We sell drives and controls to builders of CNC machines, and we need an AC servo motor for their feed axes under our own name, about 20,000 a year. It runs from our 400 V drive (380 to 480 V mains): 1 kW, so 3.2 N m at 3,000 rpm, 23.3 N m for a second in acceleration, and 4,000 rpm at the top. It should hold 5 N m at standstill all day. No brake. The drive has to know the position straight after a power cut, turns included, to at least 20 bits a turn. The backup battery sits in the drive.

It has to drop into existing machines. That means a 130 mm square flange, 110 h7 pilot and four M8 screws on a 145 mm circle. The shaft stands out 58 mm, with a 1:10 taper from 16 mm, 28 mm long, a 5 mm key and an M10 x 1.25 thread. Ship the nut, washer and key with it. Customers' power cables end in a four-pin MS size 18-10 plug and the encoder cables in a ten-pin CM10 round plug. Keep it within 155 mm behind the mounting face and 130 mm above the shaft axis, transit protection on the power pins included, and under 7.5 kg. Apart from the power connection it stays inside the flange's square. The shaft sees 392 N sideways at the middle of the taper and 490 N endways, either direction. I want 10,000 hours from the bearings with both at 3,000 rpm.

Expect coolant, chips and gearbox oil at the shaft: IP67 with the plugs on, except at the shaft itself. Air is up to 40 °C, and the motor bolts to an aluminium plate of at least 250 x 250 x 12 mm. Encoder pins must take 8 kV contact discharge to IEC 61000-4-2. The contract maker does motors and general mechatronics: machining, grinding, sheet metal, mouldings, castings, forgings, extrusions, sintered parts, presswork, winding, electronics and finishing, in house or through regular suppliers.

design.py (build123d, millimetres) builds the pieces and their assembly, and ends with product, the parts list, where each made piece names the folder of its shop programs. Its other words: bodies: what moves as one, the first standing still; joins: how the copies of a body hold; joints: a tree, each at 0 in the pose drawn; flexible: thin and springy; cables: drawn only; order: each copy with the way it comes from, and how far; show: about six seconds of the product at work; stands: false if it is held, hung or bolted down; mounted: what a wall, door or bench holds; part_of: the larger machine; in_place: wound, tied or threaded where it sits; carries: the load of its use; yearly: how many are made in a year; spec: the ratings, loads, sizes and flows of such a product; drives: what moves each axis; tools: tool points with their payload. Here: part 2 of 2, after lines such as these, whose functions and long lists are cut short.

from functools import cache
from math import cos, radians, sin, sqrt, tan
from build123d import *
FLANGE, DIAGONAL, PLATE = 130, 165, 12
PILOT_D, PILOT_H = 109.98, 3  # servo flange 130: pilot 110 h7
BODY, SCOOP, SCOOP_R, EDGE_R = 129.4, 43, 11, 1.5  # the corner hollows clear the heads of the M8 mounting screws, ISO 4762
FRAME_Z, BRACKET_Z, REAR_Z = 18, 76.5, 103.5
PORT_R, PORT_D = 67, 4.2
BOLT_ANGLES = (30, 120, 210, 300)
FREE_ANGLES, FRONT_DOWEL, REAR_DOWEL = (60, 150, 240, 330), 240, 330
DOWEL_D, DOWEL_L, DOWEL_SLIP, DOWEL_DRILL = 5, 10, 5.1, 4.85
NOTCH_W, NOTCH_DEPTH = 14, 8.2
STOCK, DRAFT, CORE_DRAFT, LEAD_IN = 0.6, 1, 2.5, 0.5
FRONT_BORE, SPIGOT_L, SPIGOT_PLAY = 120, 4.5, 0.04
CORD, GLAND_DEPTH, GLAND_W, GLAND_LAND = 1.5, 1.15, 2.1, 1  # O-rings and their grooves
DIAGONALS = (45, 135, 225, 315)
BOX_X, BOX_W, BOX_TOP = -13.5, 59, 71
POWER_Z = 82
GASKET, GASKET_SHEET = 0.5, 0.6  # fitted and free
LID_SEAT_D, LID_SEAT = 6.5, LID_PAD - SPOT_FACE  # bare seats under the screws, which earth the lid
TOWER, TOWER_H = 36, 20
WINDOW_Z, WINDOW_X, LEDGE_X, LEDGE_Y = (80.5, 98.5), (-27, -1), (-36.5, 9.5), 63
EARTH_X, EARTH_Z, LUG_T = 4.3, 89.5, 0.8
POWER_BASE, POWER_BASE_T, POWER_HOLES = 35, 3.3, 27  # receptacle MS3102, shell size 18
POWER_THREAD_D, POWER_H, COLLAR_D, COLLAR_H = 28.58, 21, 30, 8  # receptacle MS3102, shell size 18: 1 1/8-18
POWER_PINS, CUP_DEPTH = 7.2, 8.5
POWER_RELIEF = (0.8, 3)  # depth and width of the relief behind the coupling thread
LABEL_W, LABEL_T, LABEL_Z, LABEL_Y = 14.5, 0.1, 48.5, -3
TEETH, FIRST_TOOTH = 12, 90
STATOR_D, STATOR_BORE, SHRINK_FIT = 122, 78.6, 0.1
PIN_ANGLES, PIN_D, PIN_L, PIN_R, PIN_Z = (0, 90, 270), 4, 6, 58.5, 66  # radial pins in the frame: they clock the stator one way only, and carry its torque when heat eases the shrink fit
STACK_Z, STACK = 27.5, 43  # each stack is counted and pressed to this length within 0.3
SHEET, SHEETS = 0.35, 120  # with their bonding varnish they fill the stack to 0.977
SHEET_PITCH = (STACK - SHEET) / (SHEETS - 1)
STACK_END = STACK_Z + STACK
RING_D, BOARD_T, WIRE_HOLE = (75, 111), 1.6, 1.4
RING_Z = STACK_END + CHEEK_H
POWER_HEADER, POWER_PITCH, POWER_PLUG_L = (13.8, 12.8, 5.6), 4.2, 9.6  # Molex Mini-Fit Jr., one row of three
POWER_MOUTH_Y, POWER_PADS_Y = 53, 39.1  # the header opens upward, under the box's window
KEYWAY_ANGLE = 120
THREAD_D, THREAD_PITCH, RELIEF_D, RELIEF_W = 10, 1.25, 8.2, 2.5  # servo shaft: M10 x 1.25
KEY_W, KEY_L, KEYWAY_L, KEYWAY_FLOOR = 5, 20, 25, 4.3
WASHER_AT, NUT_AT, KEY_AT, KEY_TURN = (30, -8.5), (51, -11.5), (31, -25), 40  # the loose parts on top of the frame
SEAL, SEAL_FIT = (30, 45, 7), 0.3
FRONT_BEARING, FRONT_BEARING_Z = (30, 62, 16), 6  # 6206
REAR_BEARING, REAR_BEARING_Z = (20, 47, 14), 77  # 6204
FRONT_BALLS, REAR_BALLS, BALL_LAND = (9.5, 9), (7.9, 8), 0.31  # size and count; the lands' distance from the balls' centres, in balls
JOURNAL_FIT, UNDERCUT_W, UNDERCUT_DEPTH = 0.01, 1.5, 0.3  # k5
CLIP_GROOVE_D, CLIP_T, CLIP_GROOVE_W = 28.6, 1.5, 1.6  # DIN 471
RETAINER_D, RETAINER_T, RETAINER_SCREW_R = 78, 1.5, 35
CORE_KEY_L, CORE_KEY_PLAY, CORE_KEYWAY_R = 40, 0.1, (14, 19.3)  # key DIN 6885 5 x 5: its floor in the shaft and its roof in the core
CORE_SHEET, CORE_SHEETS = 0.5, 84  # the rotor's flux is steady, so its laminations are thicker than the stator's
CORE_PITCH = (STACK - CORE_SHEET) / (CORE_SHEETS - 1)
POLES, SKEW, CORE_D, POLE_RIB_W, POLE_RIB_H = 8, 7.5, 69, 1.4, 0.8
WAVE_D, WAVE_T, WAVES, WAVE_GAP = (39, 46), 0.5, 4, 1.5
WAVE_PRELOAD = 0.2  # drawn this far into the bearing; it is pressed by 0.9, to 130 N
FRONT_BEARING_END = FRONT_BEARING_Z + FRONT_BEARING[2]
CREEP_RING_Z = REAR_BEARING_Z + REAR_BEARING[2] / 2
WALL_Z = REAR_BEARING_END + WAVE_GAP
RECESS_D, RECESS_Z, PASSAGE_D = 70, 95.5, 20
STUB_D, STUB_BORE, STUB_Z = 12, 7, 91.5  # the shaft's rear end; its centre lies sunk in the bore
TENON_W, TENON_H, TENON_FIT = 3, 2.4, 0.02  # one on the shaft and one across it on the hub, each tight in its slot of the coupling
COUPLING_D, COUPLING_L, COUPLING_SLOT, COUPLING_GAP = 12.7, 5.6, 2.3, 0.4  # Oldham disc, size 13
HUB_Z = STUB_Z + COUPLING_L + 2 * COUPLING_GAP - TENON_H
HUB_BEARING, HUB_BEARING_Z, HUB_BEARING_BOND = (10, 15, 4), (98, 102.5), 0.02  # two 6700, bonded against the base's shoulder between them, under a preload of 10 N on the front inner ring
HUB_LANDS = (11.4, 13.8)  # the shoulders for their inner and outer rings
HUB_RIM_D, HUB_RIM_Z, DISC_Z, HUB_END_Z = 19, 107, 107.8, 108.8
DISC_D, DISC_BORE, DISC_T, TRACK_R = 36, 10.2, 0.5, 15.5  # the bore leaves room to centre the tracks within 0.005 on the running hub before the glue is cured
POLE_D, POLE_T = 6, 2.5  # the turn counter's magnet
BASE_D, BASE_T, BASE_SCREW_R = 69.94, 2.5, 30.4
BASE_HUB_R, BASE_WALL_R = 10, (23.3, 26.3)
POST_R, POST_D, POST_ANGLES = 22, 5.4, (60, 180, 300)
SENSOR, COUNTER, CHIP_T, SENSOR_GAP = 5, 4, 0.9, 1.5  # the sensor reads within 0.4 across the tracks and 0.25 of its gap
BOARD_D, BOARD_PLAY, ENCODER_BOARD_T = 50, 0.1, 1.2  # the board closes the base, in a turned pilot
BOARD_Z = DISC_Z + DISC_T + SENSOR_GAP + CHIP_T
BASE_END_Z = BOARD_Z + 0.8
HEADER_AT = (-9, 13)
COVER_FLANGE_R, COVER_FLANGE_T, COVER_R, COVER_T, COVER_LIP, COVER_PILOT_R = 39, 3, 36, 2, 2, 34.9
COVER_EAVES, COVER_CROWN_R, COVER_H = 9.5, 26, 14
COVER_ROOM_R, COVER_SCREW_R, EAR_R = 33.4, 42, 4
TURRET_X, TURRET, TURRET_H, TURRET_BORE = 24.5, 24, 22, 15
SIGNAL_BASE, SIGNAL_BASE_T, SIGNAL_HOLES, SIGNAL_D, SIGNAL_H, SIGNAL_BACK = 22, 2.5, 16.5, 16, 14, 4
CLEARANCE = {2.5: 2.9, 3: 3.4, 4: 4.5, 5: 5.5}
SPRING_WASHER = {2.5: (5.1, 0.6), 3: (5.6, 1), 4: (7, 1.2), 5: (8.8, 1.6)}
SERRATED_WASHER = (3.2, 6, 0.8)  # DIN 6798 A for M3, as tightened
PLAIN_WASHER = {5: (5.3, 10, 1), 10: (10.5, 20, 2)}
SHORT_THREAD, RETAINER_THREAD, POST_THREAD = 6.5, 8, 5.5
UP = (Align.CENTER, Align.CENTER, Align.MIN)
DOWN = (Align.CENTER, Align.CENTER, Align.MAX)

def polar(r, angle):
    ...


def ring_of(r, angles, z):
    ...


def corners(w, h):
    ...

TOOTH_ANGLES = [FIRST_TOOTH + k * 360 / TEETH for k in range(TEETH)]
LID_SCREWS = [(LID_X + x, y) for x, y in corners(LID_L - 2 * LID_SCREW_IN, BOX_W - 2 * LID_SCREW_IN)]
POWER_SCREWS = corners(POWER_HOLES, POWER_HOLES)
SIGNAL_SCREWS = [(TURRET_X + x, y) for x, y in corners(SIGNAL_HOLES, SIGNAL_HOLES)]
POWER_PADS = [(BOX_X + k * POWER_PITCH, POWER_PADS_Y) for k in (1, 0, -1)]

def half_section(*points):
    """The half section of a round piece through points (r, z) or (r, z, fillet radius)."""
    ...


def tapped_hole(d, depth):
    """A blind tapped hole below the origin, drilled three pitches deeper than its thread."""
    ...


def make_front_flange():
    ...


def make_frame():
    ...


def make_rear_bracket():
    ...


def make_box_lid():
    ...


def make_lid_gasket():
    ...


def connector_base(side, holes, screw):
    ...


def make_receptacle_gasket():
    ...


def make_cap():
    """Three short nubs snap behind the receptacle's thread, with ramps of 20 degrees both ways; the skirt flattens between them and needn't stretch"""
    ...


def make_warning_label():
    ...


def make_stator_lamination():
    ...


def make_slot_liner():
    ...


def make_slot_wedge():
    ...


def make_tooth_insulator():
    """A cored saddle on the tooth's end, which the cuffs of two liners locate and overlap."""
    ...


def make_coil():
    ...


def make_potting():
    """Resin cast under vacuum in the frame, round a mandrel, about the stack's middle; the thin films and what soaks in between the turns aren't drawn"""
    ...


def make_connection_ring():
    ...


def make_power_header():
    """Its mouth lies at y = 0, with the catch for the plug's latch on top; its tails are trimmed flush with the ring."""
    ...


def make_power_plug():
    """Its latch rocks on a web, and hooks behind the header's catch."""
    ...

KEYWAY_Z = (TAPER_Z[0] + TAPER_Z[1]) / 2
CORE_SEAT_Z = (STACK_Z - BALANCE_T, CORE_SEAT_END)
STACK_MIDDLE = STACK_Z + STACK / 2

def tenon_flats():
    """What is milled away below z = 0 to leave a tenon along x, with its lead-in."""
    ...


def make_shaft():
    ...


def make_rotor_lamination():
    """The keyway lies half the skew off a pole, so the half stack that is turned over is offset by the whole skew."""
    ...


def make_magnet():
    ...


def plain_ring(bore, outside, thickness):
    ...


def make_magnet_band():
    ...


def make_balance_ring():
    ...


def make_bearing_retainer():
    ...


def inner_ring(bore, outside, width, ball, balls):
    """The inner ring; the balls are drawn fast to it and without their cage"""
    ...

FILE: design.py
def outer_ring(bore, outside, width, ball):
    """The outer ring with its raceway and its two seals."""
    pitch, r = (bore + outside) / 4, outside / 2
    lip, land = pitch - BALL_LAND * ball + 0.2, pitch + BALL_LAND * ball
    side = [(r, 0.5), (r - 0.5, 0), (land, 0), (land, 0.4), (lip, 0.4), (lip, 1.4), (land, 1.4)]
    with BuildPart() as ring:
        revolve(half_section(*side, *[(x, width - z) for x, z in side[::-1]]), Axis.Z)
        with Locations((0, 0, width / 2)):
            Torus(pitch, ball / 2 + 0.02, mode=Mode.SUBTRACT)
    return ring.part


def make_circlip():
    with BuildPart() as clip:
        with BuildSketch():
            with Locations((-0.7, 0)):
                Circle(CLIP_GROOVE_D / 2 + 2.8)
            with Locations((CLIP_GROOVE_D / 2 + 2, 0)):
                RectangleRounded(5.4, 11, 2)
            Circle(CLIP_GROOVE_D / 2, mode=Mode.SUBTRACT)
            Rectangle(CLIP_GROOVE_D, 2, align=(Align.MIN, Align.CENTER), mode=Mode.SUBTRACT)
            with Locations(*[(CLIP_GROOVE_D / 2 + 2.2, y) for y in (-3.2, 3.2)]):
                Circle(1, mode=Mode.SUBTRACT)
        extrude(amount=CLIP_T)
    return clip.part


def make_wave_washer():
    rise = WAVE_GAP + WAVE_PRELOAD - WAVE_T
    with BuildLine() as rims:
        for d in WAVE_D:
            Spline(*[(*polar(d / 2, angle), rise * (1 + cos(radians(WAVES * angle))) / 2) for angle in range(0, 360, 15)], periodic=True)
    with BuildPart() as washer:
        add(Solid.extrude(Face.make_surface_from_curves(*rims.edges()), (0, 0, WAVE_T)))
    return washer.part


def make_oil_seal():
    """Its open side faces the machine's oil; the garter spring is left out"""
    shaft, rim, width = SEAL[0] / 2, (SEAL[1] + SEAL_FIT) / 2, SEAL[2]
    with BuildPart() as seal:
        revolve(half_section((rim, 0), (rim, width - 0.5), (rim - 0.4, width), (rim - 1.6, width), (rim - 1.6, 1.8), (shaft + 2.4, 1.8), (shaft + 2.4, width - 1), (shaft + 0.8, width - 1),
                             (shaft - 0.2, width - 2), (shaft + 1.2, 2), (shaft + 0.3, 0)), Axis.Z)
    return seal.part


def o_ring(bore):
    with BuildPart() as ring:
        Torus((bore + CORD) / 2, CORD / 2)
    return ring.part


FRONT_O_RING, REAR_O_RING, COVER_O_RING, CREEP_O_RING = FRONT_BORE - 2 * CORD, STATOR_D - 2 * CORD, RECESS_D, REAR_BEARING[1]
O_RING_STRETCH = 0.5  # onto a spigot

# ---- Encoder pieces


@cache
def base_casting():
    """A cup with three posts in its wall and the bearings' hub in its middle; z = 0 is its underside as machined."""
    top, hub_top = BASE_END_Z - RECESS_Z + STOCK, HUB_BEARING_Z[1] + HUB_BEARING[2] - RECESS_Z
    rim, (inner, outer), bore = BASE_D / 2 + STOCK, BASE_WALL_R, HUB_LANDS[1] / 2 - STOCK
    with BuildPart() as room:
        with BuildSketch(Plane.XY.offset(top)) as mouth:
            Circle(inner)
            with Locations(*ring_of(POST_R, POST_ANGLES, 0)):
                Circle(POST_D / 2, mode=Mode.SUBTRACT)
            fillet(mouth.vertices(), 1.6)
        extrude(amount=BASE_T - top, taper=CORE_DRAFT)
        fillet(room.edges().group_by(Axis.Z)[0], 0.6)
    with BuildPart() as casting:
        revolve(half_section((0, -STOCK), (rim + 0.1, -STOCK), (rim, BASE_T), (outer + 0.3, BASE_T, 0.8), (outer, top), (0, top)), Axis.Z)
        add(room.part, mode=Mode.SUBTRACT)
        revolve(half_section((0, 0), (BASE_HUB_R + 2, 0), (BASE_HUB_R + 2, BASE_T), (BASE_HUB_R + 0.4, BASE_T, 1), (BASE_HUB_R, hub_top), (0, hub_top)), Axis.Z)
        with Locations((0, 0, -STOCK)):
            Cone(bore - 0.2, bore + 0.6, hub_top + STOCK, align=UP, mode=Mode.SUBTRACT)
        with Locations(*ring_of(BASE_SCREW_R, DIAGONALS, -STOCK)):
            Cone(CLEARANCE[3] / 2, CLEARANCE[3] / 2 + 0.25, BASE_T + STOCK, align=UP, mode=Mode.SUBTRACT)
    return casting.part


def base_pilot_line():
    """The board's pilot and seat, from the wall's end inward."""
    r, top, seat = (BOARD_D + BOARD_PLAY) / 2, BASE_END_Z - RECESS_Z, BOARD_Z - RECESS_Z
    return [(BASE_WALL_R[1] + 1, top), (r + 0.3, top), (r, top - 0.3), (r, seat), (POST_R - POST_D, seat)]


def base_bore_line():
    """The seats of both bearings and the shoulder between them, from the hub's end to the underside."""
    r, land = (HUB_BEARING[1] + HUB_BEARING_BOND) / 2, HUB_LANDS[1] / 2
    front, rear = HUB_BEARING_Z[0] + HUB_BEARING[2] - RECESS_Z, HUB_BEARING_Z[1] - RECESS_Z
    top = rear + HUB_BEARING[2]
    return [(r + 0.3, top), (r, top - 0.3), (r, rear), (land, rear), (land, front), (r, front), (r, LEAD_IN), (r + LEAD_IN, 0)]


def base_rim_line():
    """The pilot in the rear bracket's recess, from the underside up."""
    return [(BASE_D / 2 - LEAD_IN, 0), (BASE_D / 2, LEAD_IN), (BASE_D / 2, BASE_T + 0.5)]


def make_encoder_base():
    pilot, bore, rim, far = base_pilot_line(), base_bore_line(), base_rim_line(), BASE_D / 2 + 2
    with BuildPart() as base:
        add(base_casting())
        revolve(half_section(*pilot, (bore[0][0], pilot[-1][1]), *bore, (0, -1), (0, REAR_Z), (pilot[0][0], REAR_Z)), Axis.Z, mode=Mode.SUBTRACT)
        revolve(half_section((0, 0), *rim, (far, rim[-1][1]), (far, -1), (0, -1)), Axis.Z, mode=Mode.SUBTRACT)
        with Locations(*ring_of(POST_R, POST_ANGLES, BOARD_Z - RECESS_Z)):
            add(tapped_hole(2.5, POST_THREAD), mode=Mode.SUBTRACT)
    return base.part


HUB_D = HUB_BEARING[0] - HUB_BEARING_BOND
HUB_SHOULDER_Z = HUB_BEARING_Z[1] + HUB_BEARING[2]


def hub_front_line():
    """Journal, shoulder and rim, from the tenon's end."""
    return [(HUB_D / 2 - 0.3, HUB_Z), (HUB_D / 2, HUB_Z + 0.3), (HUB_D / 2, HUB_SHOULDER_Z), (HUB_LANDS[0] / 2, HUB_SHOULDER_Z), (HUB_LANDS[0] / 2, HUB_RIM_Z), (HUB_RIM_D / 2, HUB_RIM_Z), (HUB_RIM_D / 2, DISC_Z)]


def hub_rear_line():
    """The disc's pilot and seat, from the magnet's end."""
    return [(HUB_D / 2 - 0.3, HUB_END_Z), (HUB_D / 2, HUB_END_Z - 0.3), (HUB_D / 2, DISC_Z)]


def make_encoder_hub():
    """The encoder's own spindle."""
    with BuildPart() as hub:
        revolve(half_section((0, HUB_Z), *hub_front_line(), *hub_rear_line()[::-1], (0, HUB_END_Z)), Axis.Z)
        with Locations((0, 0, HUB_END_Z)):
            Hole(POLE_D / 2 + 0.05, POLE_T)
        with Locations(Location((0, 0, HUB_Z), (180, 0, 90))):
            add(tenon_flats(), mode=Mode.SUBTRACT)
    return hub.part


def make_coupling():
    with BuildPart() as disc:
        Cylinder(COUPLING_D / 2, COUPLING_L, align=UP)
        Box(2 * COUPLING_D, TENON_W, COUPLING_SLOT, align=UP, mode=Mode.SUBTRACT)
        with Locations((0, 0, COUPLING_L)):
            Box(TENON_W, 2 * COUPLING_D, COUPLING_SLOT, align=DOWN, mode=Mode.SUBTRACT)
    return disc.part


def hub_bearing_rings():
    """The inner ring, and the outer one with the balls and seals"""
    bore, outside, width = HUB_BEARING
    rings = []
    for diameters in ((bore, HUB_LANDS[0] + 0.2), (HUB_LANDS[0] + 0.5, outside)):
        with BuildPart() as ring:
            add(plain_ring(*diameters, width))
            chamfer(ring.edges().filter_by(GeomType.CIRCLE), 0.15)
        rings.append(ring.part)
    return rings


def make_code_disc():
    return plain_ring(DISC_BORE, DISC_D, DISC_T)


def make_counter_magnet():
    with BuildPart() as magnet:
        Cylinder(POLE_D / 2, POLE_T, align=DOWN)
    return magnet.part


def chip(side):
    with BuildPart() as block:
        Box(side, side, CHIP_T, align=DOWN)
    return block.part


def make_encoder_board():
    with BuildPart() as board:
        with BuildSketch():
            Circle(BOARD_D / 2)
            with Locations(*ring_of(POST_R, POST_ANGLES, 0)):
                Circle(2.7 / 2, mode=Mode.SUBTRACT)
        extrude(amount=ENCODER_BOARD_T)
    return board.part


def make_header():
    """JST SH, eight ways, side entry toward +x, with the slot that keys its plug."""
    with BuildPart() as header:
        Box(4.3, 10, 2.9, align=UP)
        with Locations((1, 0, 0.5)):
            Box(4, 9, 1.9, align=UP, mode=Mode.SUBTRACT)
            Box(4, 2, 2.4, align=UP, mode=Mode.SUBTRACT)
    return header.part


def make_harness_plug():
    with BuildPart() as plug:
        with Locations((-1, 0, 0.5)):
            Box(5, 9.04, 1.9, align=(Align.MIN, Align.CENTER, Align.MIN))
            Box(5, 1.9, 2.3, align=(Align.MIN, Align.CENTER, Align.MIN))
        with Locations((3.1, 0, 0.1)):
            Box(1.8, 10, 2.8, align=UP)
    return plug.part


def cover_room(grown=0):
    eaves, roof = COVER_EAVES - 1.2 + grown, COVER_H - COVER_T + grown
    return half_section((0, -COVER_LIP), (COVER_ROOM_R + grown, -COVER_LIP), (COVER_ROOM_R - 0.5 + grown, eaves, 1), (COVER_CROWN_R - LEAD_IN + grown, roof, 1), (0, roof))


@cache
def cover_casting():
    with BuildPart() as casting:
        with BuildSketch() as rim:
            Circle(COVER_FLANGE_R)
            with PolarLocations(COVER_SCREW_R - EAR_R, 4, DIAGONALS[0]):
                SlotOverall(4 * EAR_R, 2 * EAR_R)
            with Locations((TURRET_X, 0)):
                RectangleRounded(2 * (COVER_FLANGE_R - TURRET_X), TURRET + 4, 3)
            fillet([v for v in rim.vertices() if abs(Vector(v).length - COVER_FLANGE_R) < 0.01 and abs(v.Y) > 1], 2)
        extrude(amount=COVER_FLANGE_T, taper=CORE_DRAFT)
        revolve(half_section((0, -COVER_LIP), (COVER_PILOT_R - 0.1, -COVER_LIP), (COVER_PILOT_R, 0), (COVER_R, 0), (COVER_R - 0.4, COVER_EAVES, 3), (COVER_CROWN_R, COVER_H, 3), (0, COVER_H)), Axis.Z)
        with BuildSketch():
            with Locations((TURRET_X, 0)):
                RectangleRounded(TURRET + 1, TURRET + 1, 3.5)
        extrude(amount=TURRET_H, taper=1.5)
        revolve(cover_room(), Axis.Z, mode=Mode.SUBTRACT)
        with Locations((TURRET_X, 0, COVER_EAVES - COVER_T)):
            Cone(TURRET_BORE / 2 + 0.7, TURRET_BORE / 2, TURRET_H - COVER_EAVES + COVER_T, align=UP, mode=Mode.SUBTRACT)
        with Locations(*ring_of(COVER_SCREW_R, DIAGONALS, 0)):
            Cone(CLEARANCE[3] / 2 + 0.25, CLEARANCE[3] / 2, COVER_FLANGE_T, align=UP, mode=Mode.SUBTRACT)
    return casting.part


def make_encoder_cover():
    with BuildPart() as cover:
        add(cover_casting())
        with Locations(*[(x, y, TURRET_H) for x, y in SIGNAL_SCREWS]):
            add(tapped_hole(2.5, SHORT_THREAD), mode=Mode.SUBTRACT)
    return cover.part


def make_connector_gasket():
    with BuildPart() as gasket:
        extrude(connector_base(SIGNAL_BASE, SIGNAL_HOLES, 2.5), GASKET_SHEET)
        Hole(SIGNAL_D / 2 - 1.5)
    return gasket.part


# ---- Bought connectors and fasteners


def make_power_receptacle():
    """Its coupling thread is drawn plain"""
    r, back, insert = POWER_THREAD_D / 2, 5, 7
    root, run_out = r - POWER_RELIEF[0], COLLAR_H + POWER_RELIEF[1]
    with BuildPart() as receptacle:
        extrude(connector_base(POWER_BASE, POWER_HOLES, 3), POWER_BASE_T)
        revolve(half_section((0, -back), (12, -back), (12, 0), (COLLAR_D / 2, 0), (COLLAR_D / 2, COLLAR_H), (root, COLLAR_H), (root, run_out), (r, run_out), (r, POWER_H - 0.8), (root, POWER_H),
                             (12, POWER_H), (12, insert), (0, insert)), Axis.Z)
        # The polarising key, the four pins and their solder cups
        with Locations((12, 0, insert)):
            Box(2.4, 2, POWER_H - insert - 1, align=UP)
        with Locations(*[(x, y, -CUP_DEPTH) for x, y in corners(POWER_PINS, POWER_PINS)]):
            Cylinder(1.2, CUP_DEPTH + POWER_H - 3, align=UP)
            Cylinder(1.7, CUP_DEPTH, align=UP)
    return receptacle.part


def make_encoder_connector():
    r, insert = SIGNAL_D / 2, 6
    with BuildPart() as connector:
        extrude(connector_base(SIGNAL_BASE, SIGNAL_HOLES, 2.5), SIGNAL_BASE_T)
        revolve(half_section((0, -SIGNAL_BACK), (r - 2, -SIGNAL_BACK), (r - 2, 0), (r, 0), (r, SIGNAL_H - 5), (r - 0.6, SIGNAL_H - 5), (r - 0.6, SIGNAL_H - 3), (r, SIGNAL_H - 3), (r, SIGNAL_H - LEAD_IN),
                             (r - LEAD_IN, SIGNAL_H), (r - 1.5, SIGNAL_H), (r - 1.5, insert), (0, insert)), Axis.Z)
        with Locations((0, r - 1.5, insert)):
            Box(1.5, 1.6, SIGNAL_H - insert - 1, align=UP)
        with Locations(*ring_of(4, range(0, 360, 45), insert), *ring_of(1.3, (0, 180), insert)):
            Cylinder(0.5, SIGNAL_H - insert - 2, align=UP)
    return connector.part


def make_earth_lug():
    with BuildPart() as lug:
        with BuildSketch():
            Circle(4)
            Rectangle(6, 3, align=(Align.MAX, Align.CENTER))
            Circle(4.3 / 2, mode=Mode.SUBTRACT)
        extrude(amount=LUG_T)
        with Locations((-6.5, 0, 1.6)):
            Cylinder(1.5, 4, rotation=(0, 90, 0))
    return lug.part


def socket_screw(d, length):
    """ISO 4762."""
    head, key = {2.5: (4.5, 2), 3: (5.5, 2.5), 4: (7, 3), 5: (8.5, 4)}[d]
    with BuildPart() as screw:
        revolve(half_section((0, -length), (0.38 * d, -length), (d / 2, 0.12 * d - length), (d / 2, 0), (head / 2, 0), (head / 2, 0.9 * d), (head / 2 - 0.08 * d, d), (0, d)), Axis.Z)
        with BuildSketch(Plane.XY.offset(d)):
            RegularPolygon(key / 2, 6, major_radius=False)
        extrude(amount=-0.55 * d, mode=Mode.SUBTRACT)
    return screw.part


def button_screw(d, length):
    """ISO 7380."""
    head, height, key = 1.9 * d, 0.55 * d, {3: 2, 4: 2.5}[d]
    with BuildPart() as screw:
        with BuildSketch(Plane.XZ):
            with BuildLine():
                shank = Polyline((0.4 * d, height), (0, height), (0, -length), (0.38 * d, -length), (d / 2, 0.12 * d - length), (d / 2, 0), (head / 2, 0), (head / 2, 0.15 * height))
                RadiusArc(shank @ 0, shank @ 1, d)
            make_face()
        revolve(axis=Axis.Z)
        with BuildSketch(Plane.XY.offset(height)):
            RegularPolygon(key / 2, 6, major_radius=False)
        extrude(amount=-0.6 * height, mode=Mode.SUBTRACT)
    return screw.part


def spring_washer(d):
    """Pressed flat."""
    outside, thickness = SPRING_WASHER[d]
    with BuildPart() as washer:
        add(plain_ring(d + 0.1, outside, thickness))
        Box(outside, 0.4, thickness, align=(Align.MIN, Align.CENTER, Align.MIN), mode=Mode.SUBTRACT)
    return washer.part


def make_serrated_washer():
    """Its teeth are drawn flat"""
    bore, outside, thickness = SERRATED_WASHER
    with BuildPart() as washer:
        add(plain_ring(bore, outside, thickness))
        with PolarLocations(outside / 2, 9):
            Box(1.2, 0.4, thickness, align=UP, mode=Mode.SUBTRACT)
    return washer.part


def dowel_pin(d, length):
    """ISO 2338."""
    with BuildPart() as dowel:
        Cylinder(d / 2, length, align=UP)
        chamfer(dowel.edges().filter_by(GeomType.CIRCLE), d / 10)
    return dowel.part


def make_shaft_nut():
    """ISO 8673, the fine-pitch kin of ISO 4032."""
    flats, height = 16, 8.4
    with BuildPart() as nut:
        with BuildSketch():
            RegularPolygon(flats / 2, 6, major_radius=False)
        extrude(amount=height)
        revolve(half_section((THREAD_D / 2, 0), (flats / 2, 0), (flats / 2 + 2, 1.6), (flats / 2 + 2, height - 1.6), (flats / 2, height), (THREAD_D / 2, height)), Axis.Z, mode=Mode.INTERSECT)
    return nut.part


def make_core_key():
    with BuildPart() as key:
        with BuildSketch(Plane.YZ):
            SlotOverall(CORE_KEY_L, KEY_W, rotation=90)
        extrude(amount=KEY_W)
    return key.part


def make_shaft_key():
    with BuildPart() as key:
        Box(KEY_L, KEY_W, KEY_W, align=UP)
        chamfer(key.edges().filter_by(Axis.X), 0.3)
    return key.part


# ---- Places
AXIS_H = FLANGE / 2
MOTOR = Pos(0, 0, AXIS_H) * Location(Plane.YZ)
ROTOR = MOTOR * Rot(0, 0, KEYWAY_ANGLE)
OVER = Rot(180, 0, 0)
LID = Pos(POWER_Z, BOX_X, AXIS_H + BOX_TOP + GASKET)
RECEPTACLE = LID * Pos(0, 0, TOWER_H + GASKET)
EARTH = MOTOR * Pos(EARTH_X, LEDGE_Y, EARTH_Z) * Rot(-90, 0, 0)
COVER = MOTOR * Pos(0, 0, REAR_Z)
CONNECTOR = COVER * Pos(TURRET_X, 0, TURRET_H + GASKET)
UNDER = Pos(0, 0, -(GASKET + GASKET_SHEET) / 2)
HEADER = MOTOR * Pos(*HEADER_AT, BOARD_Z + ENCODER_BOARD_T)
POWER_SOCKET = MOTOR * Pos(BOX_X, POWER_MOUTH_Y, RING_Z + BOARD_T)
FRAME_TOP = AXIS_H + BODY / 2
GLAND_MIDDLE = GLAND_LAND + GLAND_W / 2
ROW = CORE_SHEETS // 2


def round_motor(r, angles, z):
    return [MOTOR * Pos(p) for p in ring_of(r, angles, z)]


def on_washer(d):
    return Pos(0, 0, SPRING_WASHER[d][1])


if __name__ == "__main__":
    stator_lamination, rotor_lamination = make_stator_lamination(), make_rotor_lamination()
    insulator, coil, magnet, balance_ring, dowel = make_tooth_insulator(), make_coil(), make_magnet(), make_balance_ring(), dowel_pin(DOWEL_D, DOWEL_L)
    liner, wedge, stator_pin, serrated_washer = make_slot_liner(), make_slot_wedge(), dowel_pin(PIN_D, PIN_L), make_serrated_washer()
    hub_inner_ring, hub_outer_ring = hub_bearing_rings()
    front_screw, rear_screw, lid_screw, receptacle_screw = socket_screw(5, 25), socket_screw(5, 40), socket_screw(3, 10), socket_screw(3, 10)
    retainer_screw, base_screw, cover_screw, board_screw, connector_screw = button_screw(3, 8), socket_screw(3, 8), socket_screw(3, 8), socket_screw(2.5, 6), socket_screw(2.5, 8)
    washer_m25, washer_m3, washer_m4, washer_m5, plain_washer = spring_washer(2.5), spring_washer(3), spring_washer(4), spring_washer(5), plain_ring(*PLAIN_WASHER[5])
    front_seats = [p * OVER * Rot(0, 0, 235) for p in round_motor(PORT_R, BOLT_ANGLES, NOTCH_DEPTH)]
    rear_seats = round_motor(PORT_R, BOLT_ANGLES, REAR_Z + PLAIN_WASHER[5][2])
    lid_seats = [LID * Pos(x, y, LID_SEAT) for x, y in LID_SCREWS]
    receptacle_seats = [RECEPTACLE * Pos(x, y, POWER_BASE_T) for x, y in POWER_SCREWS]
    retainer_seats = round_motor(RETAINER_SCREW_R, DIAGONALS, FRONT_BEARING_END + RETAINER_T)
    base_seats, cover_seats = round_motor(BASE_SCREW_R, DIAGONALS, RECESS_Z + BASE_T), round_motor(COVER_SCREW_R, DIAGONALS, REAR_Z + COVER_FLANGE_T)
    board_seats = round_motor(POST_R, POST_ANGLES, BOARD_Z + ENCODER_BOARD_T)
    connector_seats = [COVER * Pos(x, y, TURRET_H + GASKET + SIGNAL_BASE_T) for x, y in SIGNAL_SCREWS]
    earth_seat, on_serrated = EARTH * Pos(0, 0, LUG_T), Pos(0, 0, SERRATED_WASHER[2])
    slots = [MOTOR * Pos(0, 0, STACK_MIDDLE) * Rot(0, 0, angle + 180 / TEETH) for angle in TOOTH_ANGLES]

    assembly = Compound(children=[
        MOTOR * make_front_flange(),  # Front flange-1
        MOTOR * make_frame(),  # Frame-1
        MOTOR * make_rear_bracket(),  # Rear bracket-1
        *[MOTOR * Pos(*polar(PORT_R, angle), z - DOWEL_L / 2) * dowel for angle, z in ((FRONT_DOWEL, FRAME_Z), (REAR_DOWEL, BRACKET_Z))],  # Dowel
        MOTOR * Pos(0, 0, FRAME_Z + GLAND_MIDDLE) * o_ring(FRONT_O_RING + O_RING_STRETCH),  # Front O-ring-1
        MOTOR * Pos(0, 0, BRACKET_Z - GLAND_MIDDLE) * o_ring(REAR_O_RING + O_RING_STRETCH),  # Rear O-ring-1
        *[p * washer_m5 for p in front_seats + rear_seats],  # Spring washer M5
        *[p * plain_washer for p in round_motor(PORT_R, BOLT_ANGLES, REAR_Z)],  # Plain washer M5
        *[p * on_washer(5) * front_screw for p in front_seats],  # Front screw
        *[p * on_washer(5) * rear_screw for p in rear_seats],  # Rear screw
        *[MOTOR * Pos(0, 0, STACK_Z + k * SHEET_PITCH) * stator_lamination for k in range(SHEETS)],  # Stator lamination
        *[MOTOR * Rot(0, 0, angle) * Pos(PIN_R, 0, PIN_Z) * Rot(0, 90, 0) * stator_pin for angle in PIN_ANGLES],  # Stator pin
        *[p * liner for p in slots],  # Slot liner
        *[p * wedge for p in slots],  # Slot wedge
        *[MOTOR * Rot(0, 0, angle) * end * insulator for end in (Pos(0, 0, STACK_Z) * OVER, Pos(0, 0, STACK_END)) for angle in TOOTH_ANGLES],  # Tooth insulator
        *[MOTOR * Pos(0, 0, STACK_MIDDLE) * Rot(0, 0, angle) * coil for angle in TOOTH_ANGLES],  # Coil
        MOTOR * Pos(0, 0, RING_Z) * make_connection_ring(),  # Connection ring-1
        MOTOR * Pos(0, 0, STACK_MIDDLE) * make_potting(),  # Potting-1
        POWER_SOCKET * make_power_header(),  # Power header-1
        POWER_SOCKET * make_power_plug(),  # Power plug-1
        ROTOR * make_shaft(),  # Shaft-1
        ROTOR * Pos(CORE_KEYWAY_R[0], 0, STACK_MIDDLE) * make_core_key(),  # Core key-1
        *[ROTOR * Pos(0, 0, z) * balance_ring for z in (CORE_SEAT_Z[0], STACK_END)],  # Balance ring
        *[ROTOR * Pos(0, 0, STACK_Z + k * CORE_PITCH) * rotor_lamination for k in range(ROW)],  # Rotor lamination
        *[ROTOR * Pos(0, 0, STACK_Z + k * CORE_PITCH + CORE_SHEET) * OVER * rotor_lamination for k in range(ROW, CORE_SHEETS)],  # Rotor lamination
        *[ROTOR * Pos(0, 0, z) * Rot(0, 0, skew + k * 360 / POLES) * magnet for z, skew in ((STACK_Z, SKEW / 2), (STACK_MIDDLE, -SKEW / 2)) for k in range(POLES)],  # Magnet
        ROTOR * Pos(0, 0, STACK_Z) * make_magnet_band(),  # Magnet band-1
        ROTOR * Pos(0, 0, FRONT_BEARING_Z) * inner_ring(*FRONT_BEARING, *FRONT_BALLS),  # Front bearing inner ring-1
        MOTOR * Pos(0, 0, FRONT_BEARING_Z) * outer_ring(*FRONT_BEARING, FRONT_BALLS[0]),  # Front bearing outer ring-1
        ROTOR * Pos(0, 0, REAR_BEARING_Z) * inner_ring(*REAR_BEARING, *REAR_BALLS),  # Rear bearing inner ring-1
        MOTOR * Pos(0, 0, REAR_BEARING_Z) * outer_ring(*REAR_BEARING, REAR_BALLS[0]),  # Rear bearing outer ring-1
        ROTOR * Pos(0, 0, FRONT_BEARING_Z - CLIP_T) * make_circlip(),  # Circlip-1
        MOTOR * Pos(0, 0, FRONT_BEARING_END) * make_bearing_retainer(),  # Bearing retainer-1
        *[p * on_washer(3) * retainer_screw for p in retainer_seats],  # Retainer screw
        MOTOR * Pos(0, 0, WALL_Z - WAVE_GAP - WAVE_PRELOAD) * make_wave_washer(),  # Wave washer-1
        MOTOR * Pos(0, 0, CREEP_RING_Z) * o_ring(CREEP_O_RING - 0.3),  # Creep O-ring-1
        MOTOR * Pos(0, 0, SEAL[2] - PILOT_H) * OVER * make_oil_seal(),  # Oil seal-1
        EARTH * make_earth_lug(),  # Earth lug-1
        earth_seat * washer_m4,  # Spring washer M4-1
        earth_seat * on_washer(4) * button_screw(4, 8),  # Earth screw-1
        LID * UNDER * make_lid_gasket(),  # Lid gasket-1
        LID * make_box_lid(),  # Box lid-1
        RECEPTACLE * UNDER * make_receptacle_gasket(),  # Receptacle gasket-1
        RECEPTACLE * make_power_receptacle(),  # Power receptacle-1
        *[p * washer_m3 for p in retainer_seats + base_seats + cover_seats],  # Spring washer M3
        *[p * serrated_washer for p in lid_seats + receptacle_seats],  # Serrated washer
        *[p * on_serrated * lid_screw for p in lid_seats],  # Lid screw
        *[p * on_serrated * receptacle_screw for p in receptacle_seats],  # Receptacle screw
        RECEPTACLE * Pos(0, 0, COLLAR_H) * make_cap(),  # Cap-1
        MOTOR * Pos(0, 0, RECESS_Z) * make_encoder_base(),  # Encoder base-1
        *[p * on_washer(3) * base_screw for p in base_seats],  # Base screw
        ROTOR * Pos(0, 0, STUB_Z + COUPLING_GAP) * make_coupling(),  # Encoder coupling-1
        *[ROTOR * Pos(0, 0, z) * hub_inner_ring for z in HUB_BEARING_Z],  # Encoder bearing inner ring
        *[MOTOR * Pos(0, 0, z) * hub_outer_ring for z in HUB_BEARING_Z],  # Encoder bearing outer ring
        ROTOR * make_encoder_hub(),  # Encoder hub-1
        ROTOR * Pos(0, 0, DISC_Z) * make_code_disc(),  # Code disc-1
        ROTOR * Pos(0, 0, HUB_END_Z) * make_counter_magnet(),  # Counter magnet-1
        MOTOR * Pos(0, 0, BOARD_Z) * make_encoder_board(),  # Encoder board-1
        MOTOR * Pos(0, -TRACK_R, BOARD_Z) * chip(SENSOR),  # Optical sensor-1
        MOTOR * Pos(0, 0, BOARD_Z) * chip(COUNTER),  # Turn counter-1
        HEADER * make_header(),  # Board header-1
        HEADER * make_harness_plug(),  # Harness plug-1
        *[p * washer_m25 for p in connector_seats + board_seats],  # Small spring washer
        *[p * on_washer(2.5) * board_screw for p in board_seats],  # Board screw
        COVER * Pos(0, 0, -GLAND_DEPTH / 2) * o_ring(COVER_O_RING),  # Cover O-ring-1
        COVER * make_encoder_cover(),  # Encoder cover-1
        *[p * on_washer(3) * cover_screw for p in cover_seats],  # Cover screw
        CONNECTOR * UNDER * make_connector_gasket(),  # Connector gasket-1
        CONNECTOR * make_encoder_connector(),  # Encoder connector-1
        *[p * on_washer(2.5) * connector_screw for p in connector_seats],  # Connector screw
        Pos(LABEL_Z, -BODY / 2, AXIS_H + LABEL_Y) * Rot(90, 0, 0) * make_warning_label(),  # Warning label-1
        Pos(*WASHER_AT, FRAME_TOP) * plain_ring(*PLAIN_WASHER[10]),  # Shaft washer-1
        Pos(*NUT_AT, FRAME_TOP) * make_shaft_nut(),  # Shaft nut-1
        Pos(*KEY_AT, FRAME_TOP) * Rot(0, 0, KEY_TURN) * make_shaft_key(),  # Shaft key-1
    ])


def copies(name, count):
    return [f"{name}-{k + 1}" for k in range(count)]


def point(x, y, z):
    """Motor coordinates in the product's frame."""
    return [z, x, y + AXIS_H]


def put(names, way, travel):
    return {"put": [names] if isinstance(names, str) else names, "from": way, "travel": travel}


def screw_sets(screw, tip_way, *washers, count=4):
    """Screws, each with its washers on it; washers lists (name, first copy), from the head down."""
    return [{"group": f"{screw} set {k + 1}", "steps": [{"put": [f"{screw}-{k + 1}"]}, *[put(f"{name}-{first + k}", tip_way, 45) for name, first in washers]]} for k in range(count)]


def put_sets(screw, way, travel, count=4):
    return [put(f"@{screw} set {k + 1}", way, travel) for k in range(count)]


def lead(d, finish, *points):
    """A wire through (x, y, z, direction) in motor coordinates."""
    return {"d": d, "finish": finish, "through": [["stator", point(x, y, z), [way[2], way[0], way[1]]] for x, y, z, way in points]}


def phase_lead(colour, pad, pin, *via):
    """From its contact in the power plug, round one upright loop of slack in the lid's window, to the solder cup of its pin."""
    x, z = POWER_PADS[pad][0], RING_Z + BOARD_T + POWER_HEADER[2] / 2
    loop = [(x - LOOP_SHIFT * k / 4, LOOP_Y + LOOP_R * sin(radians(90 * k)), LOOP_Z - LOOP_R * cos(radians(90 * k)), (0, *polar(1, 90 * k))) for k in range(5)]
    return lead(LEAD_D, f"{colour} plastic", (x, POWER_MOUTH_Y + POWER_PLUG_L, z, (0, 1, 0)), *loop, *via, (*CUPS[pin], (0, 1, 0)))


FRONT, REAR, TOP, BELOW = [-1, 0, 0], [1, 0, 0], [0, 0, 1], [0, 0, -1]
PAINT = "#1c1f30 paint"
STATOR_SHEETS, ROTOR_SHEETS = copies("Stator lamination", SHEETS), copies("Rotor lamination", CORE_SHEETS)
INSULATORS, COILS, MAGNETS = copies("Tooth insulator", 2 * TEETH), copies("Coil", TEETH), copies("Magnet", 2 * POLES)
LINERS, WEDGES, PINS = copies("Slot liner", TEETH), copies("Slot wedge", TEETH), copies("Stator pin", len(PIN_ANGLES))
HUB_INNER_RINGS, HUB_OUTER_RINGS = copies("Encoder bearing inner ring", 2), copies("Encoder bearing outer ring", 2)
# MS3102 insert 18-10: seen on the pins, A to D run clockwise from the key
CUPS = {pin: (BOX_X + y, BOX_TOP + 2 * GASKET + TOWER_H - CUP_DEPTH, POWER_Z + x) for pin, (x, y) in zip("DCBA", corners(POWER_PINS, POWER_PINS))}
PLUG = (HEADER_AT[0] + 4, HEADER_AT[1], BOARD_Z + ENCODER_BOARD_T + 1.5)
LEAD_D, LOOP_R, LOOP_Y, LOOP_Z, LOOP_SHIFT, HARNESS_Z = 1.5, 4.8, 72, 87.9, 2.1, 113.6
LOAD_AT = point(0, 0, KEYWAY_Z)

product = {
    "name": "AC servo motor, 1 kW, 130 mm flange, tapered shaft",
    "yearly": 20000,
    "pieces": {
        "Front flange": {"folder": "front_flange", "material": "aluminium A380", "finish": PAINT},
        "Frame": {"folder": "frame", "material": "aluminium 6063-T6", "finish": PAINT},
        "Rear bracket": {"folder": "rear_bracket", "material": "aluminium A380", "finish": PAINT},
        "Box lid": {"folder": "box_lid", "material": "aluminium A380", "finish": PAINT},
        "Lid gasket": {"folder": "lid_gasket", "material": "rubber NBR", "finish": "black rubber"},
        "Cap": {"folder": "cap", "material": "LDPE", "finish": "#c0201e plastic"},
        "Warning label": {"folder": "warning_label", "material": "PET", "finish": "#d8cc20 plastic"},
        "Stator lamination": {"folder": "stator_lamination", "material": "electrical steel M270-35A", "finish": "steel"},
        "Tooth insulator": {"folder": "tooth_insulator", "material": "PBT-GF30 V0", "finish": "white plastic"},
        "Connection ring": {"folder": "connection_ring", "material": "FR4", "finish": "green plastic"},
        "Shaft": {"folder": "shaft", "material": "steel C45", "finish": "steel"},
        "Rotor lamination": {"folder": "rotor_lamination", "material": "electrical steel M400-50A", "finish": "steel"},
        "Balance ring": {"folder": "balance_ring", "material": "brass C260", "finish": "brass"},
        "Bearing retainer": {"folder": "bearing_retainer", "material": "steel DC01", "finish": "zinc steel"},
        "Encoder base": {"folder": "encoder_base", "material": "aluminium A380", "finish": "aluminium"},
        "Encoder hub": {"folder": "encoder_hub", "material": "stainless steel 303", "finish": "steel"},
        "Encoder board": {"folder": "encoder_board", "material": "FR4", "finish": "green plastic"},
        "Encoder cover": {"folder": "encoder_cover", "material": "aluminium A380", "finish": PAINT},
        "Coil": {"bought": "enamelled copper wire 0.75 mm, grade 2, class F, 82 turns, 0.46 ohm", "material": "copper", "finish": "copper", "grams": 46},
        # Liners and wedges come off the roll, like the wire; the inserting machine cuts and creases them
        "Slot liner": {"bought": "aramid slot insulation paper 0.25 mm, class F, roll 51 wide", "material": "aramid paper", "finish": "#e6dcc0 plastic", "grams": 0.65},
        "Slot wedge": {"bought": "aramid slot closure strip 0.25 mm, class F, roll 11 wide", "material": "aramid paper", "finish": "#e6dcc0 plastic", "grams": 0.14},
        "Potting": {"bought": "mineral-filled epoxy potting resin, class F, 1.8 g/cm3", "material": "epoxy", "finish": "black plastic", "grams": 138},
        "Magnet": {"bought": "NdFeB arc magnet N40UH, 26 x 21.5 x 4, nickel plated", "material": "NdFeB", "finish": "nickel", "grams": 13.4},
        "Magnet band": {"bought": "glass fibre banding tape, resin impregnated, 0.25 mm", "material": "glass fibre", "finish": "#3a3d34 plastic", "grams": 5},
        "Front bearing inner ring": {"bought": "deep-groove ball bearing 6206-2RZ C3, non-contact seals, 30 x 62 x 16", "material": "bearing steel 100Cr6", "finish": "steel", "grams": 93},
        "Front bearing outer ring": {"bought": "deep-groove ball bearing 6206-2RZ C3, non-contact seals, 30 x 62 x 16", "material": "bearing steel 100Cr6", "finish": "steel", "grams": 107},
        "Rear bearing inner ring": {"bought": "deep-groove ball bearing 6204-2RZ C3, non-contact seals, 20 x 47 x 14", "material": "bearing steel 100Cr6", "finish": "steel", "grams": 47},
        "Rear bearing outer ring": {"bought": "deep-groove ball bearing 6204-2RZ C3, non-contact seals, 20 x 47 x 14", "material": "bearing steel 100Cr6", "finish": "steel", "grams": 59},
        "Circlip": {"bought": "circlip DIN 471 30 x 1.5", "material": "spring steel", "finish": "blackened steel", "grams": 3.3, "flexible": True},
        "Wave washer": {"bought": "bearing preload wave washer 39 x 46 x 0.5, 4 waves, 2.4 free, 130 N at 1.5", "material": "spring steel", "finish": "blackened steel", "grams": 1.8, "flexible": True},
        "Oil seal": {"bought": "rotary shaft seal DIN 3760 AS 30 x 45 x 7 NBR", "material": "rubber NBR", "finish": "black rubber", "grams": 9},
        "Front O-ring": {"bought": f"ORING {FRONT_O_RING:g}x{CORD:g}"},
        "Rear O-ring": {"bought": f"ORING {REAR_O_RING:g}x{CORD:g}"},
        "Cover O-ring": {"bought": f"ORING {COVER_O_RING:g}x{CORD:g}"},
        "Creep O-ring": {"bought": f"ORING {CREEP_O_RING:g}x{CORD:g}"},
        "Power header": {"bought": "header Molex Mini-Fit Jr. 5569, right angle, one row, 3 ways, 600 V 9 A", "material": "PA6", "finish": "white plastic", "grams": 1.6},
        "Power plug": {"bought": "plug Molex Mini-Fit Jr. 5557, one row, 3 ways, 600 V 9 A", "material": "PA6", "finish": "white plastic", "grams": 1.4},
        "Power receptacle": {"bought": "sealed receptacle CE05-2A18-10PD, MS3102 shell size 18, 4 pins, 500 V 23 A", "material": "aluminium", "finish": PAINT, "grams": 32},
        "Encoder connector": {"bought": "round panel connector CM10-R10P, 10 pins, IP67", "material": "zinc", "finish": "nickel", "grams": 14},
        "Receptacle gasket": {"bought": "flange gasket for MS3102 shell size 18", "material": "rubber NBR", "finish": "black rubber", "grams": 0.4},
        "Connector gasket": {"bought": "flange gasket for CM10 receptacle", "material": "rubber NBR", "finish": "black rubber", "grams": 0.2},
        "Earth lug": {"bought": "crimp ring terminal M4, 0.5 to 1.5 mm2", "material": "copper", "finish": "tin", "grams": 0.6},
        "Encoder coupling": {"bought": "Oldham coupling disc, size 13, PEEK, without backlash", "material": "PEEK", "finish": "#b8a888 plastic", "grams": 0.7},
        "Encoder bearing inner ring": {"bought": "deep-groove ball bearing 6700-2RU P5, 10 x 15 x 4", "material": "bearing steel 100Cr6", "finish": "steel", "grams": 0.8},
        "Encoder bearing outer ring": {"bought": "deep-groove ball bearing 6700-2RU P5, 10 x 15 x 4", "material": "bearing steel 100Cr6", "finish": "steel", "grams": 1.1},
        "Code disc": {"bought": "reflective absolute code disc, chrome on glass, 36 x 10.2 x 0.5", "material": "glass", "finish": "chrome", "grams": 1.2},
        "Optical sensor": {"bought": "reflective absolute position sensor chip with its own LED, 22 bits, 3.3 V 30 mA, QFN 5 x 5", "material": "epoxy", "finish": "black plastic", "grams": 0.1},
        "Turn counter": {"bought": "Hall turn counter chip with battery changeover, 3.3 V, 10 uA on the battery, QFN 4 x 4", "material": "epoxy", "finish": "black plastic", "grams": 0.05},
        "Counter magnet": {"bought": "SmCo disc magnet 6 x 2.5, magnetised across", "material": "SmCo", "finish": "steel", "grams": 0.6},
        "Board header": {"bought": "header JST SM08B-SRSS-TB, 8 ways", "material": "PA6", "finish": "white plastic", "grams": 0.2},
        "Harness plug": {"bought": "plug JST SHR-08V-S-B, 8 ways", "material": "PBT", "finish": "white plastic", "grams": 0.1},
        "Dowel": {"bought": "ISO2338 5x10"},
        "Stator pin": {"bought": "ISO2338 4x6"},
        "Front screw": {"bought": "ISO4762 M5x25", "finish": "zinc steel"},
        "Rear screw": {"bought": "ISO4762 M5x40", "finish": "zinc steel"},
        "Lid screw": {"bought": "ISO4762 M3x10", "finish": "zinc steel"},
        "Receptacle screw": {"bought": "ISO4762 M3x10", "finish": "zinc steel"},
        "Retainer screw": {"bought": "ISO7380 M3x8"},
        "Earth screw": {"bought": "ISO7380 M4x8"},
        "Base screw": {"bought": "ISO4762 M3x8"},
        "Board screw": {"bought": "ISO4762 M2.5x6"},
        "Cover screw": {"bought": "ISO4762 M3x8", "finish": "zinc steel"},
        "Connector screw": {"bought": "ISO4762 M2.5x8", "finish": "zinc steel"},
        "Spring washer M5": {"bought": "spring washer DIN 7980 M5", "material": "spring steel", "finish": "zinc steel", "grams": 0.4},
        "Spring washer M4": {"bought": "spring washer DIN 7980 M4", "material": "spring steel", "finish": "zinc steel", "grams": 0.2},
        "Small spring washer": {"bought": "spring washer DIN 127 B M2.5", "material": "spring steel", "finish": "zinc steel", "grams": 0.07},
        "Spring washer M3": {"bought": "spring washer DIN 7980 M3", "material": "spring steel", "finish": "zinc steel", "grams": 0.1},
        "Serrated washer": {"bought": "serrated lock washer DIN 6798 A M3", "material": "spring steel", "finish": "zinc steel", "grams": 0.07},
        "Plain washer M5": {"bought": "ISO7089 M5", "finish": "zinc steel"},
        "Shaft washer": {"bought": "ISO7089 M10", "finish": "zinc steel"},
        "Shaft nut": {"bought": "ISO4032 M10x1.25", "finish": "zinc steel"},  # with this fine pitch it is sold as ISO 8673
        "Core key": {"bought": "parallel key DIN 6885 A 5 x 5 x 40", "material": "steel C45", "finish": "steel", "grams": 7.6},
        "Shaft key": {"bought": "parallel key DIN 6885 B 5 x 5 x 20", "material": "steel C45", "finish": "steel", "grams": 3.9},
    },
    "bodies": {
        "stator": ["Front flange-1"],
        "rotor": ["Shaft-1", "Core key-1", *copies("Balance ring", 2), *ROTOR_SHEETS, *MAGNETS, "Magnet band-1", "Front bearing inner ring-1", "Rear bearing inner ring-1", "Circlip-1",
                  "Encoder coupling-1", "Encoder hub-1", *HUB_INNER_RINGS, "Code disc-1", "Counter magnet-1"],
    },
    "joins": [
        # The stator is shrunk into the heated frame, which grips it behind the undercut; it is not pressed
        *[[sheet, "Frame-1", "press"] for k, sheet in enumerate(STATOR_SHEETS) if k * SHEET_PITCH > UNDERCUT_W],
        *[[sheet, "Shaft-1", "press"] for sheet in ROTOR_SHEETS],
        # The laminations' varnish bonds each stack, and the potting bonds the winding; a liner or magnet is bonded to every lamination that it lies on, and one is named
        *[[a, b, "glue"] for stack in (STATOR_SHEETS, ROTOR_SHEETS) for a, b in zip(stack, stack[1:])],
        *[[insulator, COILS[k % TEETH], "glue"] for k, insulator in enumerate(INSULATORS)],
        *[[insulator, STATOR_SHEETS[0 if k < TEETH else -1], "glue"] for k, insulator in enumerate(INSULATORS)],
        *[[liner, STATOR_SHEETS[SHEETS // 2], "glue"] for liner in LINERS],
        *[[wedge, liner, "glue"] for wedge, liner in zip(WEDGES, LINERS)],
        *[["Potting-1", part, "glue"] for part in ("Frame-1", *COILS, *PINS)],
        *[[pin, "Frame-1", "press"] for pin in PINS],  # m6 in H7; the potting seals them from within
        *[[part, "Connection ring-1", "solder"] for part in (*COILS, "Power header-1")],
        ["Power plug-1", "Power header-1", "snap"],
        *[[magnet, ROTOR_SHEETS[k // POLES * ROW + ROW // 2], "glue"] for k, magnet in enumerate(MAGNETS)],
        *[["Magnet band-1", magnet, "glue"] for magnet in MAGNETS],
        *[[ring, "Shaft-1", "press"] for ring in (*copies("Balance ring", 2), "Front bearing inner ring-1", "Rear bearing inner ring-1")],
        *[[dowel, "Frame-1", "press"] for dowel in copies("Dowel", 2)],  # m6 in H7, tapped in and trapped between two blind holes
        ["Circlip-1", "Shaft-1", "snap"],
        ["Oil seal-1", "Front flange-1", "press"],
        ["Code disc-1", "Encoder hub-1", "glue"],
        *[[part, "Encoder hub-1", "glue"] for part in (*HUB_INNER_RINGS, "Counter magnet-1")],
        *[[ring, "Encoder base-1", "glue"] for ring in HUB_OUTER_RINGS],
        ["Optical sensor-1", "Encoder board-1", "solder"],
        ["Turn counter-1", "Encoder board-1", "solder"],
        ["Board header-1", "Encoder board-1", "solder"],
        ["Harness plug-1", "Board header-1", "press"],  # held by the friction latch that it is sold with
        ["Cap-1", "Power receptacle-1", "snap"],
        ["Warning label-1", "Frame-1", "glue"],
        *[[part, "Frame-1", "rests"] for part in ("Shaft washer-1", "Shaft nut-1", "Shaft key-1")],
    ],
    "joints": [{"name": "shaft", "type": "hinge", "on": "stator", "moves": "rotor", "at": point(0, 0, FRONT_BEARING_Z), "axis": REAR}],
    # 328 turns a phase give 1.8 N m/A: 3.2 N m at 1.8 A and 3000 rpm, 23.3 N m at 15 A; the drive weakens the field to reach 4000 rpm
    "drives": [{"joint": "shaft", "by": ["Coil-1", "Magnet-1"], "rated": 3.2, "peak": 23.3, "speed": 24000, "brake": False}],
    "tools": [{"on": "Shaft-1", "at": LOAD_AT, "payload_kg": 40}],
    # Earth: pin D, on a screw of its own in the rear bracket. Serrated washers under the eight screws of lid and receptacle bond these to it across their gaskets and paint.
    # Encoder: 5 V, 0.1 A from the drive and 3.6 V, 10 uA from its battery, with two serial pairs and the shield, by the round connector and an eight-way harness to J1.
    #   The board makes 3.3 V for the sensor, turn counter, controller, transceiver and thermistor. The battery feeds only the turn counter, which changes over by itself.
    #   Each serial pair passes a TVS array (SM712, -7 to +12 V) between J1 and the transceiver
    # There is no brake or fan. Fuses and overload protection are in the drive; the stop button acts on it, and it removes torque and shorts the phases.
    # The power leads and the harness lie in loops, so that lid and cover lift to be unplugged; nothing turns in either room. The harness's eight wires are drawn as one
    "cables": [
        phase_lead("red", 0, "A", (-14.4, 78.5, 84.3, (-1.4, 1, 0.6))),  # U
        phase_lead("white", 2, "B"),  # V
        phase_lead("black", 1, "C"),  # W
        lead(LEAD_D, "green plastic", (EARTH_X - 8.5, LEDGE_Y + 1.6, EARTH_Z, (-1, 0, 0)), (-15, 64.5, 94.8, (-1, 0, 0.2)), (-27, 65, 95.5, (-1, 0, 0)), (-31.8, 65.8, 90.7, (0, 0.2, -1)),
             (-27, 65.5, 84.5, (1, 0, -0.4)), (-10, 66, 82.8, (1, 0.2, 0)), (-5, 72, 84, (0, 1, 0)), (*CUPS["D"], (0, 1, 0))),
        lead(2, "grey plastic", (*PLUG, (1, 0, 0)), (0.5, 13, HARNESS_Z, (1, 0, 0)), (7, 6.5, HARNESS_Z, (0, -1, 0)), (7, -7, HARNESS_Z, (0, -1, 0)), (14.5, -14.5, HARNESS_Z, (1, 0, 0)), (22, -7, HARNESS_Z, (0.2, 1, 0)),
             (TURRET_X, 0, REAR_Z + TURRET_H + GASKET - SIGNAL_BACK, (0, 0, 1))),
    ],
    "order": [
        {"group": "ring", "steps": [{"put": ["Connection ring-1"]}, put("Power header-1", REAR, 10)]},
        {"group": "wound stator", "steps": [
            {"put": STATOR_SHEETS[:1]},
            *[put(sheet, REAR, 5) for sheet in STATOR_SHEETS[1:]],
            put(LINERS, REAR, 55),
            put(INSULATORS[:TEETH], FRONT, 30),
            put(INSULATORS[TEETH:], REAR, 30),
            {"put": COILS, "in_place": "wound"},
            put(WEDGES, REAR, 65),
            put("@ring", REAR, 10),
        ]},
        {"group": "framed stator", "steps": [
            {"put": ["Frame-1"]},
            *[put(pin, [0, *polar(1, angle)], 10) for pin, angle in zip(PINS, PIN_ANGLES)],
            put("@wound stator", REAR, 70),
            {"put": ["Potting-1"], "in_place": "poured"},
            put("Dowel-1", FRONT, 12),
            put("Dowel-2", REAR, 12),
        ]},
        *[{"group": name, "steps": [{"put": sheets[:1]}, *[put(sheet, REAR, 5) for sheet in sheets[1:]]]} for name, sheets in (("front core", ROTOR_SHEETS[:ROW]), ("rear core", ROTOR_SHEETS[ROW:]))],
        {"group": "rotor", "steps": [
            {"put": ["Shaft-1"]},
            put("Balance ring-1", REAR, 85),
            put("Core key-1", [0, *polar(1, KEYWAY_ANGLE)], 10),
            put("@front core", REAR, 80),
            put("@rear core", REAR, 60),
            put(MAGNETS[:POLES], FRONT, 30),
            put(MAGNETS[POLES:], REAR, 30),
            put("Balance ring-2", REAR, 35),
            {"put": ["Magnet band-1"], "in_place": "wound"},
            put(["Rear bearing inner ring-1", "Rear bearing outer ring-1"], REAR, 30),
        ]},
        {"group": "rear end", "steps": [{"put": ["Rear bracket-1"]}, put("Wave washer-1", FRONT, 25), put("Creep O-ring-1", FRONT, 15), put("Rear O-ring-1", FRONT, 10)]},
        {"group": "board", "steps": [{"put": ["Encoder board-1"]}, put("Optical sensor-1", FRONT, 5), put("Turn counter-1", FRONT, 5), put("Board header-1", REAR, 5)]},
        *screw_sets("Board screw", FRONT, ("Small spring washer", 5), count=3),
        # The encoder is built and calibrated as a closed unit; its angle to the magnets is stored at the motor's final test
        {"group": "encoder", "steps": [
            {"put": ["Encoder base-1"]},
            put([HUB_INNER_RINGS[1], HUB_OUTER_RINGS[1]], REAR, 15),
            put("Encoder hub-1", REAR, 20),
            put([HUB_INNER_RINGS[0], HUB_OUTER_RINGS[0]], FRONT, 15),
            put("Counter magnet-1", REAR, 8),
            put("Code disc-1", REAR, 8),
            put("@board", REAR, 8),
            *put_sets("Board screw", REAR, 15, count=3),
        ]},
        *screw_sets("Connector screw", FRONT, ("Small spring washer", 1)),
        {"group": "cover", "steps": [
            {"put": ["Encoder cover-1"]},
            put("Connector gasket-1", REAR, 5),
            put("Encoder connector-1", REAR, 10),
            *put_sets("Connector screw", REAR, 25),
        ]},
        *screw_sets("Front screw", REAR, ("Spring washer M5", 1)),
        *screw_sets("Rear screw", FRONT, ("Spring washer M5", 5), ("Plain washer M5", 1)),
        *screw_sets("Lid screw", BELOW, ("Serrated washer", 1)),
        *screw_sets("Receptacle screw", BELOW, ("Serrated washer", 5)),
        *screw_sets("Retainer screw", FRONT, ("Spring washer M3", 1)),
        *screw_sets("Base screw", FRONT, ("Spring washer M3", 5)),
        *screw_sets("Cover screw", FRONT, ("Spring washer M3", 9)),
        *screw_sets("Earth screw", BELOW, ("Spring washer M4", 1), count=1),
        # The receptacle comes with its leads, their plug and the earth lug, which pass through the lid's window
        {"group": "lid", "steps": [
            {"put": ["Box lid-1"]},
            put("Receptacle gasket-1", TOP, 5),
            put("Power receptacle-1", TOP, 15),
            *put_sets("Receptacle screw", TOP, 30),
        ]},
        {"put": ["Front flange-1"]},
        put(["Front bearing inner ring-1", "Front bearing outer ring-1"], REAR, 25),
        put("Bearing retainer-1", REAR, 10),
        *put_sets("Retainer screw", REAR, 15),
        put("@rotor", REAR, 90),
        put("Circlip-1", FRONT, 70),
        put("Front O-ring-1", REAR, 90),
        put("@framed stator", REAR, 95),
        *put_sets("Front screw", FRONT, 40),
        put("@rear end", REAR, 35),
        *put_sets("Rear screw", REAR, 45),
        put("Oil seal-1", FRONT, 70),
        put("Lid gasket-1", TOP, 8),
        put("Power plug-1", TOP, 35),
        put("Earth lug-1", TOP, 15),
        *put_sets("Earth screw", TOP, 20, count=1),
        put("@lid", TOP, 8),
        *put_sets("Lid screw", TOP, 30),
        put("Encoder coupling-1", REAR, 15),
        put("@encoder", REAR, 20),
        *put_sets("Base screw", REAR, 25),
        {"put": ["Harness plug-1"], "path": [[0, 4, 0], [10, 0, 0]]},
        put("Cover O-ring-1", REAR, 15),
        put("@cover", REAR, 15),
        *put_sets("Cover screw", REAR, 40),
        put("Cap-1", TOP, 20),
        put("Warning label-1", [0, -1, 0], 5),
        put(["Shaft washer-1", "Shaft nut-1", "Shaft key-1"], TOP, 60),
    ],
    "show": [{"move": {"shaft": 90}, "seconds": 0.8}, {"move": {"shaft": 270}, "seconds": 1}, {"move": {"shaft": 1440}, "seconds": 2.4}, {"move": {"shaft": 0}, "seconds": 2.4}],
    "carries": [{"on": ["Shaft-1"], "newtons": 392}],
    "stands": False,
    "mounted": ["Front flange-1"],
    "part_of": "CNC machine feed axis",
    "spec": {
        "size": [None, FLANGE, None],
        "grams": 6500,
        "volts": 400,
        "watts": 1000,
        "ip": 67,  # with both plugs mated, and not where the shaft passes
        "mates": [["Front flange-1", "PCD 145"], ["Shaft-1", "M10x1.25"]],
        "loads": [{"on": "Shaft-1", "newtons": 392, "way": [0, 0, -1], "at": LOAD_AT}, {"on": "Shaft-1", "newtons": 490, "way": REAR, "at": LOAD_AT}, {"joint": "shaft", "newton_metres": 23.3}],
    },
}
